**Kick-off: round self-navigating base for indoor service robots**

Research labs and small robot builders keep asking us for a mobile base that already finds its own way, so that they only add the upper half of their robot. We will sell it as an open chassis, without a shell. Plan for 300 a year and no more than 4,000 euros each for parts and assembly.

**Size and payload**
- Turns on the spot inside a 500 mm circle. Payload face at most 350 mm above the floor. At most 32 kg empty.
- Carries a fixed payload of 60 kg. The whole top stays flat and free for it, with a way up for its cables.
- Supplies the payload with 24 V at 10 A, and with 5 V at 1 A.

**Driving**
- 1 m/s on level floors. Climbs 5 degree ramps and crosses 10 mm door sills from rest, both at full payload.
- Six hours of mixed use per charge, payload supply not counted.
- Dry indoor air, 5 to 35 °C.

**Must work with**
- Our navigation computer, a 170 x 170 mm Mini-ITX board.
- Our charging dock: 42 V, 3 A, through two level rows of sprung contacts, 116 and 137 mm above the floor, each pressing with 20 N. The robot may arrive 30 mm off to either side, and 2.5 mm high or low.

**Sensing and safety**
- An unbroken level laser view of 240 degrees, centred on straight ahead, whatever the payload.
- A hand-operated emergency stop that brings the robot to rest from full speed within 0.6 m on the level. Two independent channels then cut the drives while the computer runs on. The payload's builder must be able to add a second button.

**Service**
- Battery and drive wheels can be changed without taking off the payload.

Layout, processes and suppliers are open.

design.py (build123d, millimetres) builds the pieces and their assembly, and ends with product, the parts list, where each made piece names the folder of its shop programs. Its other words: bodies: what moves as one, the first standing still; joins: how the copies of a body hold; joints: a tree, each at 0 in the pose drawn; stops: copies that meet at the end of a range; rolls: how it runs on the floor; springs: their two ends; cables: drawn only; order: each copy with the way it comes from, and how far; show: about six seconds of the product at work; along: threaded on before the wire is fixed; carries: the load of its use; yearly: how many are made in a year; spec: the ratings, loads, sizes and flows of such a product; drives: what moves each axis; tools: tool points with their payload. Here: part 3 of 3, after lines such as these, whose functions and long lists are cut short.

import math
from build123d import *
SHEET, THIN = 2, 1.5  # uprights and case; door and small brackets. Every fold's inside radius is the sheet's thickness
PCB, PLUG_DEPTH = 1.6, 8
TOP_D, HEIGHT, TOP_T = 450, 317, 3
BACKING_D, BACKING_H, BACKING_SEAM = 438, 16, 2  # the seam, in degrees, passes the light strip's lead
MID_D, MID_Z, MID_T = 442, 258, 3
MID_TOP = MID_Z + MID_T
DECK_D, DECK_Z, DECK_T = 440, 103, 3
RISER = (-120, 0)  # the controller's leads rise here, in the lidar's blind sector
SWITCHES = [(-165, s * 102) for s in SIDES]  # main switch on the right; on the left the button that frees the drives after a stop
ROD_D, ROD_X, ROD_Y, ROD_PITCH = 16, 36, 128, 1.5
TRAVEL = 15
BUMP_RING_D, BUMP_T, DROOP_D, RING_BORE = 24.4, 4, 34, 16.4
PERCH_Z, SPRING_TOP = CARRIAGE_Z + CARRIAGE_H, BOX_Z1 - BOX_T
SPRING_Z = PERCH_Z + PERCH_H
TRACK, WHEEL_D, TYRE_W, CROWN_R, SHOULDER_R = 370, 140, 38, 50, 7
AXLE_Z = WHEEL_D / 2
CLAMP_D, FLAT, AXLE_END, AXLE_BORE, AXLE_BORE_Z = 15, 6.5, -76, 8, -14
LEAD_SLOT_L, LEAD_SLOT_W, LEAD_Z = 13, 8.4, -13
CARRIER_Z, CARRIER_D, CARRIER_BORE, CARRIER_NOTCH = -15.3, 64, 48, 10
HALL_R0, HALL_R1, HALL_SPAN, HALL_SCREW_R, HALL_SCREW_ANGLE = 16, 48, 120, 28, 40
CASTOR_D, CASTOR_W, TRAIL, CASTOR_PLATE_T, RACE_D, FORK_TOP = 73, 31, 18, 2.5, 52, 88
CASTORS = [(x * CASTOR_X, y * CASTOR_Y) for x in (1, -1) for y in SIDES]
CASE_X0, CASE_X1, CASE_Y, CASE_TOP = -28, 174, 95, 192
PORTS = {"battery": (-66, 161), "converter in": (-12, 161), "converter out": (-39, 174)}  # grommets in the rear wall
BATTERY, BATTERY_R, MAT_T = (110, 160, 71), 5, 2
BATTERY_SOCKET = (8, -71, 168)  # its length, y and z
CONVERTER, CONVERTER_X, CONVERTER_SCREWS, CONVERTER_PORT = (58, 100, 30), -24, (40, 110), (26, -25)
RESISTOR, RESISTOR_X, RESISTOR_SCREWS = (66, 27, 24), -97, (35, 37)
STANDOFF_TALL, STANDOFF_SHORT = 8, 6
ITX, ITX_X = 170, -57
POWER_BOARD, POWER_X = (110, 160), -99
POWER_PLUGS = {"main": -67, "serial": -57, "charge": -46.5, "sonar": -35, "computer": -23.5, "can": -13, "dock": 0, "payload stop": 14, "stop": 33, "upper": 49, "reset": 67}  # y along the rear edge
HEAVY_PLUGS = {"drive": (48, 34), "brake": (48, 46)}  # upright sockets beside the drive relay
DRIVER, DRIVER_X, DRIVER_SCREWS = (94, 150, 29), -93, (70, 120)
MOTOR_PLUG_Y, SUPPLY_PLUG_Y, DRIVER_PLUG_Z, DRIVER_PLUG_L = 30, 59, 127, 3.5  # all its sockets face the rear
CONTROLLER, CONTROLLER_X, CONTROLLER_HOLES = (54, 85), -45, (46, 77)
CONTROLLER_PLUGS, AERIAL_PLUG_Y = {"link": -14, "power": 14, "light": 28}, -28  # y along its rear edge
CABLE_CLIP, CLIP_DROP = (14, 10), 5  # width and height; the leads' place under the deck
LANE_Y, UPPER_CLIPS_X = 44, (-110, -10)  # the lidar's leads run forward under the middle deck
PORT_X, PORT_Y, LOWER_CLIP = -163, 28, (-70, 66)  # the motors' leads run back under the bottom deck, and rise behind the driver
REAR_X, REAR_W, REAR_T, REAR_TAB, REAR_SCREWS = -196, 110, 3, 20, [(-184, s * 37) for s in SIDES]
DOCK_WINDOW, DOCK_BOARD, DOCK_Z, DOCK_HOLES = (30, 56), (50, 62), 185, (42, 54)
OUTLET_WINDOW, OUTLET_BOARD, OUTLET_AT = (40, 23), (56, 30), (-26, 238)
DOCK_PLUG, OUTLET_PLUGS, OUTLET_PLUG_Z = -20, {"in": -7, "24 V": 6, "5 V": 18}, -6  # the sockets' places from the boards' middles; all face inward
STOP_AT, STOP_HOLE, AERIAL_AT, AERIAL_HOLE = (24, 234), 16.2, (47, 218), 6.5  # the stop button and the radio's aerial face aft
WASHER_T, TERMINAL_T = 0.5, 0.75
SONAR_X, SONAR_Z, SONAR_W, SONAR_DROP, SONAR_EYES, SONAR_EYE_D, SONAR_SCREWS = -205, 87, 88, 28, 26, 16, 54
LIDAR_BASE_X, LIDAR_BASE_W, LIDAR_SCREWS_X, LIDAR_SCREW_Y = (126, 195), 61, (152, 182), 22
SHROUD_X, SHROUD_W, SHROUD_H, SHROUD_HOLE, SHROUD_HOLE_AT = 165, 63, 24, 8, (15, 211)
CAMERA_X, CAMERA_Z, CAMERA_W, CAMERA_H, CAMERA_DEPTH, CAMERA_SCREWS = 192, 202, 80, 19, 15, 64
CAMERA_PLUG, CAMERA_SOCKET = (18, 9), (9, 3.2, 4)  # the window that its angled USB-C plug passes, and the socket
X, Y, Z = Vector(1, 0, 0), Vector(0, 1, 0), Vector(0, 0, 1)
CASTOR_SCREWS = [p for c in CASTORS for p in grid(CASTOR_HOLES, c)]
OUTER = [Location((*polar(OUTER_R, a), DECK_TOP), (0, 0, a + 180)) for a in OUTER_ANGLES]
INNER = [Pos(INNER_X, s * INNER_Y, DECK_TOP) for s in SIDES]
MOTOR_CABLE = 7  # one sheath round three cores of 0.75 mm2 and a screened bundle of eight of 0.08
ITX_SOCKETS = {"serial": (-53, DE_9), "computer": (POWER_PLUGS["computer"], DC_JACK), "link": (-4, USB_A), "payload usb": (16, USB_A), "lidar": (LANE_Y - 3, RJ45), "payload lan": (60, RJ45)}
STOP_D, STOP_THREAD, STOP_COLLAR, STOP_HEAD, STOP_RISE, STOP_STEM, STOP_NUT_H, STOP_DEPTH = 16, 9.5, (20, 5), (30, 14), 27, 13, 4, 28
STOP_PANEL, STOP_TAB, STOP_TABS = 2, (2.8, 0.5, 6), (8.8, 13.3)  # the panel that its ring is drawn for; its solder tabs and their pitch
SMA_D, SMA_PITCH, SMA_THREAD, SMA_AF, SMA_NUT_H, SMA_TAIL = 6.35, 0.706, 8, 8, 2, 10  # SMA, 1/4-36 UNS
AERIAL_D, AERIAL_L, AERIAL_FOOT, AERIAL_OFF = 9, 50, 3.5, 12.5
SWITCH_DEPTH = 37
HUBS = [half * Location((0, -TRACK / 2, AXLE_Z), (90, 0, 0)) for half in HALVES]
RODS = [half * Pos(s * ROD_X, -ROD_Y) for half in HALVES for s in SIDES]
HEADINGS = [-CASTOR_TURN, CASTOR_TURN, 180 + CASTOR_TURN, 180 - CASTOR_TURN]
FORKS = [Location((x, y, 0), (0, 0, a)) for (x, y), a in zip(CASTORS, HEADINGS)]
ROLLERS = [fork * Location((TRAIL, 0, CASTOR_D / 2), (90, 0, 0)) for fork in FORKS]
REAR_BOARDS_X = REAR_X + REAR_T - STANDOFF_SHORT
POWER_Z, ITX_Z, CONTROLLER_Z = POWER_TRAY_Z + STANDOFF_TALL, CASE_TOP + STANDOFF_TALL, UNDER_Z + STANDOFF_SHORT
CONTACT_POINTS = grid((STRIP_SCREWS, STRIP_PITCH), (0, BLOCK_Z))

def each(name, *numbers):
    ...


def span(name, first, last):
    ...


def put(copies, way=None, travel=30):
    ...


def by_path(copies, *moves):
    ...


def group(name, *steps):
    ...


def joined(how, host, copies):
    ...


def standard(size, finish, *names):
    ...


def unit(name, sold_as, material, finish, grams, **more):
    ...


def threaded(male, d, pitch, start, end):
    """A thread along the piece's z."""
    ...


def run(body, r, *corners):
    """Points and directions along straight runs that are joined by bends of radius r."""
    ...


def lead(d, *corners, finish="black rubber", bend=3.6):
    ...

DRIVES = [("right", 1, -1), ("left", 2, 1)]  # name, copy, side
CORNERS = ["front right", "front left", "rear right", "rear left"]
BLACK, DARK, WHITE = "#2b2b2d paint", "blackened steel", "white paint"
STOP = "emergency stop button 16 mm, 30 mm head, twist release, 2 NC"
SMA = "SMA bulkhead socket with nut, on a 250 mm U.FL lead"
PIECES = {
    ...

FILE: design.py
    **unit("Stop nut", STOP, "PA6", "black plastic", 1.5, threads=threaded(False, STOP_D, 1, -STOP_PANEL, -STOP_PANEL - STOP_NUT_H)), **unit("Stop contacts", STOP, "PA6", "black plastic", 5),
    **unit("Aerial socket", SMA, "brass", "brass", 3, threads=threaded(True, SMA_D, SMA_PITCH, SMA_THREAD, -REAR_T)),
    **unit("Aerial nut", SMA, "brass", "brass", 0.4, threads=threaded(False, SMA_D, SMA_PITCH, 0, SMA_NUT_H)),
    **unit("Aerial", "angled stub aerial 9 x 50, SMA, 2.4 and 5 GHz, 2 dBi", "ABS", "black plastic", 6, threads=threaded(False, SMA_D, SMA_PITCH, AERIAL_FOOT, SMA_THREAD)),

    **standard("BEARING 6001", "steel", "Shell bearing inner ring", "Shell bearing outer ring"), **standard("BEARING 6003", "steel", "Cover bearing inner ring", "Cover bearing outer ring"),
    **standard("ORING 103x1.5", "black rubber", "O-ring"),
    **standard("ISO4035 M16x1.5", "zinc steel", "Top nut"), **standard("ISO4035 M12x1.25", DARK, "Bottom nut"), **standard("ISO10511 M4", DARK, "Castor nut"),
    **standard("DIN137 M4", "stainless steel", "Wave washer"),  # it keeps the contact tight as the acetal creeps
    **standard("CLINCH M3", DARK, "Post nut", "Case nut", "Bulkhead nut"), **standard("CLINCH M4", DARK, "Tab nut", "Ear nut"), **standard("CLINCH M5", DARK, "Lug nut"),
    **standard("STANDOFF M3x8", DARK, "Tray standoff"), **standard("STANDOFF M3x6", DARK, "Rear standoff", "Camera standoff", "Controller standoff"), **standard("STANDOFF M4x25", DARK, "Pillar"),
    **standard("ISO10642 M3x10", DARK, "Cover screw"), **standard("ISO10642 M4x8", DARK, "Deck screw"), **standard("ISO10642 M4x10", DARK, "Top screw"), **standard("STUD M4x12", DARK, "Castor stud"),
    **standard("ISO7380 M5x16", DARK, "Cap screw"), **standard("ISO7380 M2.5x6", DARK, "Hall screw"), **standard("ISO7380 M3x8", DARK, "Case screw", "Lidar screw"),
    **standard("ISO7380 M3x6", DARK, "Door screw", "Tray screw", "Driver screw", "Power board screw", "Computer screw", "Rear board screw", "Sonar screw", "Cradle screw",
               "Controller screw"),
    **standard("ISO7380 M3x6", "brass", "Camera screw"), **standard("ISO7380 M4x20", "brass", "Strip screw"),
    **standard("ISO7380 M4x8", DARK, "Foot screw", "Ear screw", "Converter screw", "Resistor screw"), **standard("ISO7380 M4x10", DARK, "Rear screw"), **standard("ISO7380 M4x12", DARK, "Block screw"),
    **standard("ISO7380 M5x10", DARK, "Lug screw"),
}

# Screws and rod nuts in metal, but for the contacts' screws, are set with medium threadlocker, which the joins don't list
BODIES, JOINS, JOINTS, STOPS, SPRINGS, ASIDE = {"frame": ["Bottom deck-1"]}, [], [], [], [], []

for name, n, side in DRIVES:
    pair, out = (2 * n - 1, 2 * n), Y * side
    bushes, latches = span("Linear bush", 4 * n - 3, 4 * n), span("Hall latch", 3 * n - 2, 3 * n)
    one = lambda *pieces: [f"{p}-{n}" for p in pieces]
    carriage, wheel, suspension = f"{name} carriage", f"{name} wheel", f"{name} suspension"
    BODIES[carriage] = [*one("Carriage", "Axle cap", "Axle", "Potting", "Key", "Stator carrier", "Shaft circlip", "Stator core", "Stator winding", "Hall board", "Shell bearing inner ring", "Cover bearing inner ring"),
                        *[c for p in ("Spring guide", "Spring seat", "Hall screw") for c in each(p, *pair)], *bushes, *latches, *span("Cap screw", 4 * n - 3, 4 * n)]
    BODIES[wheel] = [*one("Wheel shell", "Magnet ring", "Tyre", "Motor cover", "O-ring", "Shaft seal", "Encoder ring", "Shell bearing outer ring", "Cover bearing outer ring"),
                     *span("Cover screw", 6 * n - 5, 6 * n)]
    JOINS += [*joined("weld", f"Suspension box-{n}", each("Suspension cheek", *pair)),  # TIG corner seams
              *joined("glue", f"Suspension box-{n}", each("Droop ring", *pair) + each("Bump ring", *pair)), *joined("press", f"Carriage-{n}", each("Spring guide", *pair)),
              *[join for k in pair for join in joined("press", f"Spring guide-{k}", each("Linear bush", 2 * k - 1, 2 * k))],
              *joined("solder", f"Hall board-{n}", latches), *joined("glue", f"Stator core-{n}", latches),
              *joined("press", f"Suspension box-{n}", each("Lug nut", 4 * n - 3, 4 * n - 2)), *[[f"Lug nut-{2 * n + k}", f"Suspension cheek-{k}", "press"] for k in pair],
              *joined("press", f"Axle-{n}", one("Stator carrier", "Cover bearing inner ring")), *joined("glue", f"Axle-{n}", one("Potting")),
              *joined("glue", f"Stator carrier-{n}", one("Stator core")),  # retaining compound for 150 C, as under the magnet ring
              *joined("glue", f"Wheel shell-{n}", one("Magnet ring", "Tyre")), *joined("glue", f"Motor cover-{n}", one("Encoder ring")),
              *joined("press", f"Wheel shell-{n}", one("Shell bearing outer ring")),  # both outer rings are bonded as well, for the aluminium grows when warm
              *joined("press", f"Motor cover-{n}", one("Cover bearing outer ring", "Shaft seal")),
              *joined("clamp", f"Axle-{n}", one("Axle cap"))]  # 2.5 N m on each screw: the flat then holds three times the peak torque
    JOINTS += [{"name": suspension, "type": "slide", "on": "frame", "moves": carriage, "at": [0, side * ROD_Y, AXLE_Z], "axis": [0, 0, 1], "range": [-TRAVEL, TRAVEL]},
               {"name": wheel, "type": "hinge", "on": carriage, "moves": wheel, "at": [0, side * TRACK / 2, AXLE_Z], "axis": [0, 1, 0]}]
    STOPS += [{"joint": suspension, "at": TRAVEL, "between": [f"Bump ring-{2 * n}", f"Spring guide-{2 * n}"]}, {"joint": suspension, "at": -TRAVEL, "between": [f"Carriage-{n}", f"Droop ring-{2 * n}"]}]
    SPRINGS += [{"copy": f"Spring-{k}", "from": [carriage, list(RODS[k - 1].position + Z * SPRING_Z)], "to": ["frame", list(RODS[k - 1].position + Z * SPRING_TOP)]} for k in pair]
    ASIDE += [
        group(f"{name} sensors", put(one("Hall board")), put(latches, out)),
        group(f"{name} stator", put(one("Axle")), put(one("Key"), Z, 20), put(one("Stator carrier"), out, 50), put(one("Shaft circlip"), out), put(one("Stator core", "Stator winding"), out, 50),
              put([f"@{name} sensors"], -out, 70), put(each("Hall screw", *pair), -out, 70), {"put": one("Potting"), "in_place": "poured"}),
        group(f"{name} cover", put(one("Motor cover")), put(one("Cover bearing inner ring", "Cover bearing outer ring"), out), put(one("Encoder ring"), out), put(one("O-ring"), out)),
        group(f"{name} motor", put(one("Wheel shell")), put(one("Shell bearing inner ring", "Shell bearing outer ring"), -out, 60), put(one("Magnet ring"), -out, 50), put(one("Tyre"), -out, 50),
              put([f"@{name} stator"], -out, 60), put([f"@{name} cover"], -out, 80), put(span("Cover screw", 6 * n - 5, 6 * n), -out, 70), put(one("Shaft seal"), -out, 60)),
        group(f"{name} slide", put(one("Carriage")), put(each("Spring guide", *pair), Z, 50), put(bushes[::2], -Z), put(bushes[1::2], Z), put(each("Spring seat", *pair), Z, 90),
              put([f"@{name} motor"], out, 50), put(one("Axle cap"), -Z, 70), put(span("Cap screw", 4 * n - 3, 4 * n), -Z, 90), put(each("Spring", *pair), Z, 60)),
        group(f"{name} drive", put(one("Suspension box")), put([f"Suspension cheek-{pair[0]}"], X * -side), put([f"Suspension cheek-{pair[1]}"], X * side), put(span("Lug nut", 4 * n - 3, 4 * n), Z, 90),
              put(each("Droop ring", *pair) + each("Bump ring", *pair), out, 60), by_path([f"@{name} slide"], Z * -(BUMP_T + 1), out * 60),
              put(each("Guide rod", *pair), Z, 170), put(each("Top nut", *pair), Z), put(each("Bottom nut", *pair), -Z)),
    ]

for n, (corner, fork, roller) in enumerate(zip(CORNERS, FORKS, ROLLERS), 1):
    BODIES[f"{corner} fork"], BODIES[f"{corner} roller"] = [f"Castor fork-{n}"], [f"Castor wheel-{n}"]
    JOINTS += [{"name": f"{corner} swivel", "type": "hinge", "on": "frame", "moves": f"{corner} fork", "at": list(fork.position + Z * FORK_TOP), "axis": [0, 0, 1]},
               {"name": f"{corner} roller", "type": "hinge", "on": f"{corner} fork", "moves": f"{corner} roller", "at": list(roller.position), "axis": list(roller.z_axis.direction)}]

POSTS = [*zip(span("Outer upright", 1, 4), OUTER), *zip(span("Inner upright", 1, 2), INNER)]
for n, (post, place) in enumerate(POSTS, 1):
    open_side = place.x_axis.direction * 40
    in_web = each("Ear nut", 2 * n - 9, 2 * n - 8) if n > 4 else []
    JOINS += joined("press", post, each("Tab nut", 2 * n - 1, 2 * n) + in_web)
    ASIDE.append(group(post, put([post]), *([put(in_web, open_side.normalized(), 40)] if in_web else []),
                       by_path([f"Tab nut-{2 * n - 1}"], Z * 5, open_side), by_path([f"Tab nut-{2 * n}"], Z * -5, open_side)))

JOINS += [
    *joined("press", "Bottom deck-1", span("Castor stud", 1, 16)), *joined("press", "Battery case-1", span("Case nut", 1, 12)), *joined("press", "Bulkhead-1", span("Bulkhead nut", 1, 2)),
    *joined("press", "Power tray-1", span("Tray standoff", 1, 8)), *joined("press", "Computer tray-1", span("Tray standoff", 9, 12)),
    *joined("press", "Rear bracket-1", span("Tab nut", 13, 16) + span("Rear standoff", 1, 7)), *joined("press", "Camera bracket-1", span("Camera standoff", 1, 2)),
    *joined("press", "Under plate-1", span("Pillar", 1, 6) + span("Controller standoff", 1, 4)), *joined("press", "Front post-1", span("Post nut", 1, 2)), *joined("press", "Front post-2", span("Post nut", 3, 4)),
    *joined("weld", "Middle deck-1", span("Spacer", 1, 4) + ["Front spacer-1"] + span("Front post", 1, 2)), *joined("weld", "Under plate-1", span("Spacer", 1, 4) + ["Backing ring-1"]),  # TIG fillets, stitched
    *joined("glue", "Bottom deck-1", ["Battery mat-1", *span("Cable clip", 3, 4)]), *joined("glue", "Bulkhead-1", ["Foam pad-1"]), *joined("glue", "Battery case-1", [*span("Foam pad", 2, 3), "Top foam pad-1"]),
    *joined("glue", "Computer tray-1", ["Thermal pad-1"]), *joined("glue", "Middle deck-1", span("Cable clip", 1, 2)), *joined("glue", "Backing ring-1", ["Light strip-1"]),
    *joined("glue", "Under plate-1", ["Rim-1"]),  # a bead of silicone, which lets the acrylic move
]

ASIDE += [
    group("bulkhead", put(["Bulkhead-1"]), put(span("Bulkhead nut", 1, 2), Z, 90), put(["Foam pad-1"], X)),
    group("case", put(["Battery case-1"]), by_path(each("Case nut", 1, 3), Z * 5, Y * 30, Z * -30), by_path(each("Case nut", 2, 4), Z * 5, Y * -30, Z * -30), put(span("Case nut", 5, 6), -Z, 100),
          put(span("Case nut", 7, 8), -Z, 50), by_path(each("Case nut", 9, 11), X * -5, Y * 30, X * 30), by_path(each("Case nut", 10, 12), X * -5, Y * -30, X * 30), put(span("Case grommet", 1, 3), -X),
          put(["Top foam pad-1"], -Z, 100), by_path(["Foam pad-2"], Y * 30, Z * -70), by_path(["Foam pad-3"], Y * -30, Z * -70)),
    group("power", put(["Power tray-1"]), put(span("Tray standoff", 1, 8), -Z), put(["Motor driver-1"], -Z), put(span("Driver screw", 1, 4), Z), put(["Power board-1"], Z), put(span("Power board screw", 1, 8), Z)),
    group("computer", put(["Computer tray-1"]), put(span("Tray standoff", 9, 12), -Z), put(["Thermal pad-1"], Z), put(["Computer-1"], Z), put(span("Computer screw", 1, 4), Z)),
    group("contacts", put(["Contact block-1"]), put(span("Charging strip", 1, 2), -X), put(span("Wave washer", 1, 4), X), put(span("Ring terminal", 1, 2), X), put(span("Strip screw", 1, 4), X)),
    group("rear", put(["Rear bracket-1"]), by_path(each("Tab nut", 13, 15), Z * 5, X * 30), by_path(each("Tab nut", 14, 16), Z * -5, X * 30), put(span("Rear standoff", 1, 7), X),
          put(["Dock board-1", "Outlet board-1"], -X), put(span("Rear board screw", 1, 7), -X), put(["@contacts"], -X), put(span("Block screw", 1, 2), X),
          put(["Stop switch-1", "Stop head-1"], -X), put(["Stop nut-1"], X), put(["Stop contacts-1"], X), put(["Aerial socket-1"], X), put(["Aerial nut-1"], -X), put(["Aerial-1"], -X)),
    group("sonar", put(["Sonar bracket-1"]), put(["Sonar-1"], X, 40), put(span("Sonar screw", 1, 2), -X)),
    group("camera", put(["Camera bracket-1"]), put(span("Camera standoff", 1, 2), -X), put(["Camera board-1", "Camera frame-1", "Camera optics-1", *span("Optics screw", 1, 5)], X),
          put(span("Camera screw", 1, 2), X)),
    group("lidar", put(["Lidar cradle-1"]), put(["Lidar-1"], Z, 40), put(["Lidar shroud-1"], -Z), put(["@camera"], -Z), put(span("Lidar screw", 1, 4), -Z, 40)),
    group("under plate", put(["Under plate-1"]), put(["Backing ring-1"], Z), put(span("Pillar", 1, 6) + span("Controller standoff", 1, 4), -Z)),
    *[group(f"Front post-{n}", put([f"Front post-{n}"]), put(each("Post nut", 2 * n - 1, 2 * n), -X)) for n in (1, 2)],
    group("upper frame", put(["Middle deck-1"]), put(["@Front post-1", "@Front post-2"], -Z), put(span("Spacer", 1, 4) + ["Front spacer-1"], Z), put(["@under plate"], Z),
          put(["Main switch-1", "Reset switch-1"], Z, 100), put(span("Switch nut", 1, 2), -Z, 50), put(span("Cable clip", 1, 2), -Z), put(["Deck grommet-4"], -Z), put(["Plate grommet-1"], Z)),
]

# In service: a castor comes off after four nuts from below. A wheel is unplugged behind the driver, and comes out sideways once its cap's four screws are slackened through the box's floor;
# the battery, and then the lidar, come out at the front; the trays come out behind the rear bracket, whose upper screws a hexagon key reaches through the lidar slot
ORDER = ASIDE + [
    put(["Bottom deck-1"]), put(span("Castor stud", 1, 16), Z), put(span("Deck grommet", 1, 3), Z), put(span("Cable clip", 3, 4), -Z),
    put(["Converter-1", "Brake resistor-1"], -Z), put(span("Converter screw", 1, 4) + span("Resistor screw", 1, 4), -Z, 40),
    *[put([f"Castor {part}-{n}" for part in ("plate", "fork", "wheel")], -Z) for n in range(1, 5)],
    *[by_path([f"Castor nut-{k}"], Z * -6.8, (Vector(*CASTOR_SCREWS[k - 1]) - Vector(*CASTORS[(k - 1) // 4])).normalized() * 15, Z * -95) for k in range(1, 17)],
    put(["Battery mat-1"], Z), put(["@bulkhead"], Z, 100), put(["@case"], Z, 100), put(span("Case screw", 1, 6), -Z, 110),
    put([f"@{post}" for post, _ in POSTS], Z, 160), put(span("Foot screw", 1, 6), -Z, 110),
    put(["@right drive"], -Y, 150), put(["@left drive"], Y, 150), put(span("Lug screw", 1, 8), -Z, 110),
    put(["@power"], -X, 200), put(span("Tray screw", 1, 2), Z, 120), put(each("Ear screw", 1, 3), -X, 130),
    put(["@computer"], -X, 270), put(span("Tray screw", 3, 4), Z, 70), put(each("Ear screw", 2, 4), -X, 130),
    put(["@rear"], -X, 60), put(["@sonar"], -Z, 110), put(span("Rear screw", 1, 2), -Z, 110),
    put(["@upper frame"], Z, 80), put(span("Deck screw", 1, 8), Z, 70), put(["Controller-1"], Z), put(span("Controller screw", 1, 4), Z),
    by_path(["@lidar"], Z * -30, X * 110), put(span("Cradle screw", 1, 4), X, 90),
    put(["Light strip-1"], Z), put(["Rim-1"], Z), put(["Top plate-1"], Z), put(span("Top screw", 1, 6), Z),
    put(["Battery-1"], X, 170), put(["Battery door-1"], X, 60), put(span("Door screw", 1, 4), X, 60),
]

# Rails, all from the power board unless named:
#   battery 37 V (42 V full), 25 A fuse; the main switch works the main relay, which feeds all that follows. The power board's blade fuses are the 58 V kind
#   drive 37 V, 15 A fuse, to the motor driver through a 50 A transistor and a relay in series. The relay closes first, and a 47 ohm resistor charges the driver; it makes and breaks 0.9 A at most
#   24 V 16 A from the converter (15 A fuse on its input) through XT60 plugs to the outlet board, which also gives 5 V 2 A; 37 V 5 A outlet on the power board
#   12 V 3 A: computer (which feeds the camera by USB), lidar, stop loops;  5 V 3 A: controller, light strip, sonar, dock board;  3.3 V: logic
#   charge 42 V 3 A from the strips, through a 5 A fuse and a diode, to the battery; the board measures the strips' voltage and the current
# Stop, category 1: each of the button's two contacts opens a loop, in series with the payload's button (a link plug stands for that until it is fitted). The driver ramps to rest, 0.4 m from 1 m/s;
#   whatever the software does, one loop cuts the transistor after 1.3 s and the other drops the relay after 2 to 3.5 s. The board reads both loops and the drive rail, and waits for the reset button.
#   The dropped relay lays the 1.5 ohm 100 W resistor across the motors; pushing the dead robot puts 70 W into it. There is no holding brake: stopped on a 5 degree ramp, the loaded robot creeps at 0.4 m/s.
# Each motor: one cable from its channel of the driver, through the axle: three phases (8.5 A peak), 5 V, three Hall lines, encoder A and B, thermistor. Its round plug, 13 across, passes the clamp and the grommet.
# The driver takes its orders by CAN and holds the robot on a slope. It brakes with 1.25 m/s2 and takes curves with 0.8 m/s2 at most, so that all castors stay down, empty or loaded.
# The computer talks to the power board by RS-232, to the lidar by Ethernet and to the controller by USB, and has an Ethernet and a USB socket free for the payload. There is no fan.
BOARD_REAR, BOARD_FRONT, PLUG_Z = POWER_X - POWER_BOARD[0] / 2, POWER_X + POWER_BOARD[0] / 2, POWER_Z + PCB + 3.5
ITX_REAR, HEADER_Z, ROOF_Z = ITX_X - ITX / 2, ITX_Z - 2.6, MID_Z - CLIP_DROP
DRIVER_REAR, CONTROLLER_REAR, CONTROLLER_PLUG_Z = DRIVER_X - DRIVER[0] / 2 - DRIVER_PLUG_L, CONTROLLER_X - CONTROLLER[0] / 2, CONTROLLER_Z + PCB + 3
HEAVY_X, HEAVY_Z, LOOP_X, LOOP_Z, TERMINAL_X = BOARD_FRONT - 9, 158, (-8, 42), 112, REAR_X + WASHER_T + 1.65
OUTLET_SOCKET = (OUTLET_AT[0] + OUTLET_PLUGS["in"], OUTLET_AT[1] + OUTLET_PLUG_Z)
BESIDE_Y, UNDER_DECK_Z, TAIL_Z = PORT_Y - 4.5, 83, -30  # a second lead's place in the deck's rear ports; the leads' level under the deck; where the motor cable's sheath ends in the axle
STOP_TAB_AT = (REAR_X + STOP_DEPTH + STOP_TAB[2] / 2, STOP_AT[0] + STOP_TABS[0] / 2, STOP_AT[1] - STOP_TABS[1] / 2)


def plug(name, x, aside=0):
    """From a socket on the power board's rear edge straight back to x."""
    return (BOARD_REAR + PLUG_DEPTH, POWER_PLUGS[name] + aside, PLUG_Z), (x, POWER_PLUGS[name] + aside, PLUG_Z)


def socket_lead(name, x):
    """From a socket under the computer's rear edge straight back to x."""
    y, (_, _, high) = ITX_SOCKETS[name]
    return (ITX_REAR, y, ITX_Z - high / 2), (x, y, ITX_Z - high / 2)


def over_board(name, x, y, z):
    """Up from an upright socket of the power board, and back under the computer's tray to (x, y, z)."""
    at = (POWER_X + HEAVY_PLUGS[name][0], HEAVY_PLUGS[name][1])
    return (*at, POWER_Z + PCB + PLUG_DEPTH), (*at, z), (x, y, z)


def from_converter(name, aside, z):
    """From the converter's front up through the deck, and on up to the height z, in line with its grommet in the case's wall."""
    x, y = CONVERTER_PORT[0], CONVERTER_PORT[1] + aside
    return (CONVERTER_X + CONVERTER[0] / 2, y, UNDER_DECK_Z), (x, y, UNDER_DECK_Z), (x, y, LOOP_Z), (x, PORTS[name][0], z)


def to_lidar(x, aside, socket_y):
    """From x forward through the clips."""
    y = LANE_Y + aside
    return (x, y, ROOF_Z), (40, y, ROOF_Z), (95, socket_y, ROOF_Z - 12), (LIDAR_BASE_X[0], socket_y, ROOF_Z - 12)


def to_controller(z, aside, y, plug_z=CONTROLLER_PLUG_Z):
    """From the height z up through both grommets, and forward to the controller's socket at y."""
    at = (RISER[0] + aside[0], RISER[1] + aside[1])
    return (*at, z), (*at, plug_z), (CONTROLLER_REAR - 15, y, plug_z), (CONTROLLER_REAR, y, plug_z)


def in_motor(name, n, d, *corners):
    """A run whose corners are given in the motor's own frame."""
    return run(f"{name} carriage", 3.2 * d, *[(HUBS[n - 1] * Pos(p)).position for p in corners])


def motor_cable(name, n, side):
    """Out of the axle, in a free bow to the clip, and up through the deck to the driver."""
    (x, y), z, port = LOWER_CLIP, DECK_Z - CLIP_DROP, (PORT_X - 3, side * MOTOR_PLUG_Y)
    fixed = [(x + 6, side * y, z), (x - 14, side * y, z), (x - 55, port[1], UNDER_DECK_Z), (*port, UNDER_DECK_Z), (*port, DRIVER_PLUG_Z), (DRIVER_REAR, port[1], DRIVER_PLUG_Z)]
    return {"d": MOTOR_CABLE, "finish": "black rubber", "through": in_motor(name, n, MOTOR_CABLE, (0, 0, TAIL_Z), (0, 0, AXLE_END - 12)) + run("frame", 3.1 * MOTOR_CABLE, *fixed)}


def motor_tail(name, n, d, x, y, start):
    """A core beyond the cable's sheath: from the winding or the Hall board to its place (x, y) in the axle's bore."""
    return {"d": d, "finish": "black rubber", "through": in_motor(name, n, d, (x, start, LEAD_Z), (x, y, LEAD_Z), (x, y, TAIL_Z))}


TAILS = [*[(1.8, x, y, CARRIER_D / 2 + 0.5) for x, y in ((-1.8, 1), (0, 1.9), (1.8, 1))], (3, 0, -1.2, -HALL_R0 - 1)]  # the phases, and the sensors' bundle


CABLES = [
    lead(7, (CASE_X1 - BATTERY[0] - BATTERY_SOCKET[0], *BATTERY_SOCKET[1:]), (LOOP_X[0], -78, BATTERY_SOCKET[2]), (LOOP_X[0], -76, LOOP_Z), (LOOP_X[1], -66, LOOP_Z), (LOOP_X[1], -64, HEAVY_Z),
         (HEAVY_X, PORTS["battery"][0], HEAVY_Z), bend=3.2),  # the loop lets the pack come out of the door before it is unplugged
    lead(6, *from_converter("converter in", 3.5, HEAVY_Z), (HEAVY_X, PORTS["converter in"][0], HEAVY_Z), bend=3.2),
    lead(6, *from_converter("converter out", -3.5, PORTS["converter out"][1]), (-100, *PORTS["converter out"]), (-156, OUTLET_SOCKET[0], PORTS["converter out"][1]), (-156, *OUTLET_SOCKET),
         (REAR_BOARDS_X + PLUG_DEPTH, *OUTLET_SOCKET), bend=3.2),
    lead(6, *over_board("drive", -166, SUPPLY_PLUG_Y, 183), (-166, SUPPLY_PLUG_Y, DRIVER_PLUG_Z), (DRIVER_REAR, SUPPLY_PLUG_Y, DRIVER_PLUG_Z), bend=3.2),
    lead(5, *over_board("brake", PORT_X, BESIDE_Y, 177), (PORT_X, BESIDE_Y, UNDER_DECK_Z + 4), (RESISTOR_X - RESISTOR[0] / 2, 6, UNDER_DECK_Z + 4), bend=3.2),
    *[motor_cable(*drive) for drive in DRIVES],
    *[motor_tail(name, n, *tail) for name, n, _ in DRIVES for tail in TAILS],
    lead(3, *plug("can", -170), (-170, POWER_PLUGS["can"], DRIVER_PLUG_Z), (DRIVER_REAR, POWER_PLUGS["can"], DRIVER_PLUG_Z)),
    *[lead(d, *plug(name, x), *socket_lead(name, x)[::-1]) for name, d, x in (("computer", 4, -176), ("serial", 3, -190))],
    lead(3, *plug("dock", -166), (-180, 0, DOCK_Z + DOCK_PLUG), (REAR_BOARDS_X + 5, 0, DOCK_Z + DOCK_PLUG)),
    lead(3, *plug("sonar", PORT_X), (PORT_X, -BESIDE_Y, DRIVER_PLUG_Z), (PORT_X, -BESIDE_Y, SONAR_Z), (SONAR_X + THIN + 10, -BESIDE_Y, SONAR_Z)),
    *[lead(2, *plug("charge", x, aside), (x, POWER_PLUGS["charge"] + aside, z), (TERMINAL_X, -5, z), (TERMINAL_X, y - 11, z), finish=colour)
      for (y, z), x, aside, colour in zip(CONTACT_POINTS[2:], (-176, -172), (-2, 2), ("black rubber", "red rubber"))],
    *[lead(3, *plug(name, -172), (x - 7, y, PLUG_Z + 25), (x, y, PLUG_Z + 50), (x, y, MID_TOP - SWITCH_DEPTH)) for name, (x, y) in zip(("main", "reset"), SWITCHES)],
    lead(4, *plug("stop", -178), (-178, POWER_PLUGS["stop"] - 3, 195), (*STOP_TAB_AT[:2], 212), STOP_TAB_AT),
    lead(1.2, *plug("payload stop", -166, 4), *plug("payload stop", -166, -4)[::-1], bend=3.2),  # the link plug's twin loop
    lead(3, *plug("upper", -172, 2), (-172, POWER_PLUGS["upper"] + 2, 232), *to_lidar(-172, 3, 18)), lead(5, *socket_lead("lidar", -166), *to_lidar(-166, -3, 0)),
    lead(3, *plug("upper", -178, -2), (-178, POWER_PLUGS["upper"] + 8, 210), (-150, POWER_PLUGS["upper"] + 8, 226), *to_controller(232, (0, 4.5), CONTROLLER_PLUGS["power"])),
    lead(3, *socket_lead("link", -172), (-172, ITX_SOCKETS["link"][0], 220), *to_controller(220, (-3, 0), CONTROLLER_PLUGS["link"])),
    lead(2, (REAR_X + REAR_T + SMA_TAIL, *AERIAL_AT), (RISER[0], *AERIAL_AT), *to_controller(AERIAL_AT[1], (0, -5), AERIAL_PLUG_Y, CONTROLLER_Z + PCB + 1.5)),
    lead(3, (ITX_X + ITX / 2, 0, HEADER_Z), (50, 0, HEADER_Z), (70, 0, CASE_TOP + 2), (SHROUD_X + 3, 0, CASE_TOP + 2), (SHROUD_X + 20, 0, CAMERA_Z),
         (CAMERA_X + STANDOFF_SHORT - CAMERA_SOCKET[2], 0, CAMERA_Z)),
    lead(3, *[(x, y, CONTROLLER_PLUG_Z) for x, y in ((CONTROLLER_REAR, CONTROLLER_PLUGS["light"]), (-130, CONTROLLER_PLUGS["light"]), (-180, 0), (-BACKING_D / 2, 0))]),
]

PAYLOAD = 60


def driven(to, covered, backward=False):
    """The robot stands at x = to after so many mm of travel, and its castors trail."""
    swivels = {f"{corner} swivel": (360 - heading) % 360 - 180 + 180 * backward for corner, heading in zip(CORNERS, HEADINGS)}
    return {"roll": to, **swivels, **{f"{corner} roller": math.degrees(2 * covered / CASTOR_D) for corner in CORNERS}}


product = {
    "name": "Round navigation robot chassis",
    "yearly": 300,
    "pieces": PIECES,
    "bodies": BODIES,
    "joins": JOINS,
    "joints": JOINTS,
    "stops": STOPS,
    "springs": SPRINGS,
    "drives": [{"joint": f"{name} wheel", "by": [f"Stator core-{n}", f"Magnet ring-{n}"], "rated": 5, "peak": 12, "speed": 820, "brake": False} for name, n, _ in DRIVES],
    "tools": [{"on": "Top plate-1", "at": [0, 0, HEIGHT], "payload_kg": PAYLOAD}],
    "rolls": {"along": [1, 0, 0], "wheels": [[f"{name} wheel", f"Tyre-{n}"] for name, n, _ in DRIVES]},
    "carries": [{"on": ["Top plate-1"], "newtons": 9.81 * PAYLOAD}],
    "cables": CABLES,
    "order": ORDER,
    "show": [{"light": True, "seconds": 0.3}, {"move": driven(60, 60), "seconds": 0.8}, {"move": driven(600, 600), "seconds": 1.4},
             {"move": {"right suspension": TRAVEL}, "seconds": 0.4}, {"move": {"right suspension": 0, "left suspension": TRAVEL}, "seconds": 0.4}, {"move": {"left suspension": 0}, "seconds": 0.4},
             {"move": driven(540, 660, backward=True), "seconds": 0.9}, {"move": driven(0, 1200, backward=True), "seconds": 1.4}],
    "spec": {"size": [TOP_D, TOP_D, HEIGHT], "grams": 28000, "volts": 37, "watts": 70, "run_hours": 6},  # in mixed use; at the full 70 W the pack lasts 5.3 hours
}
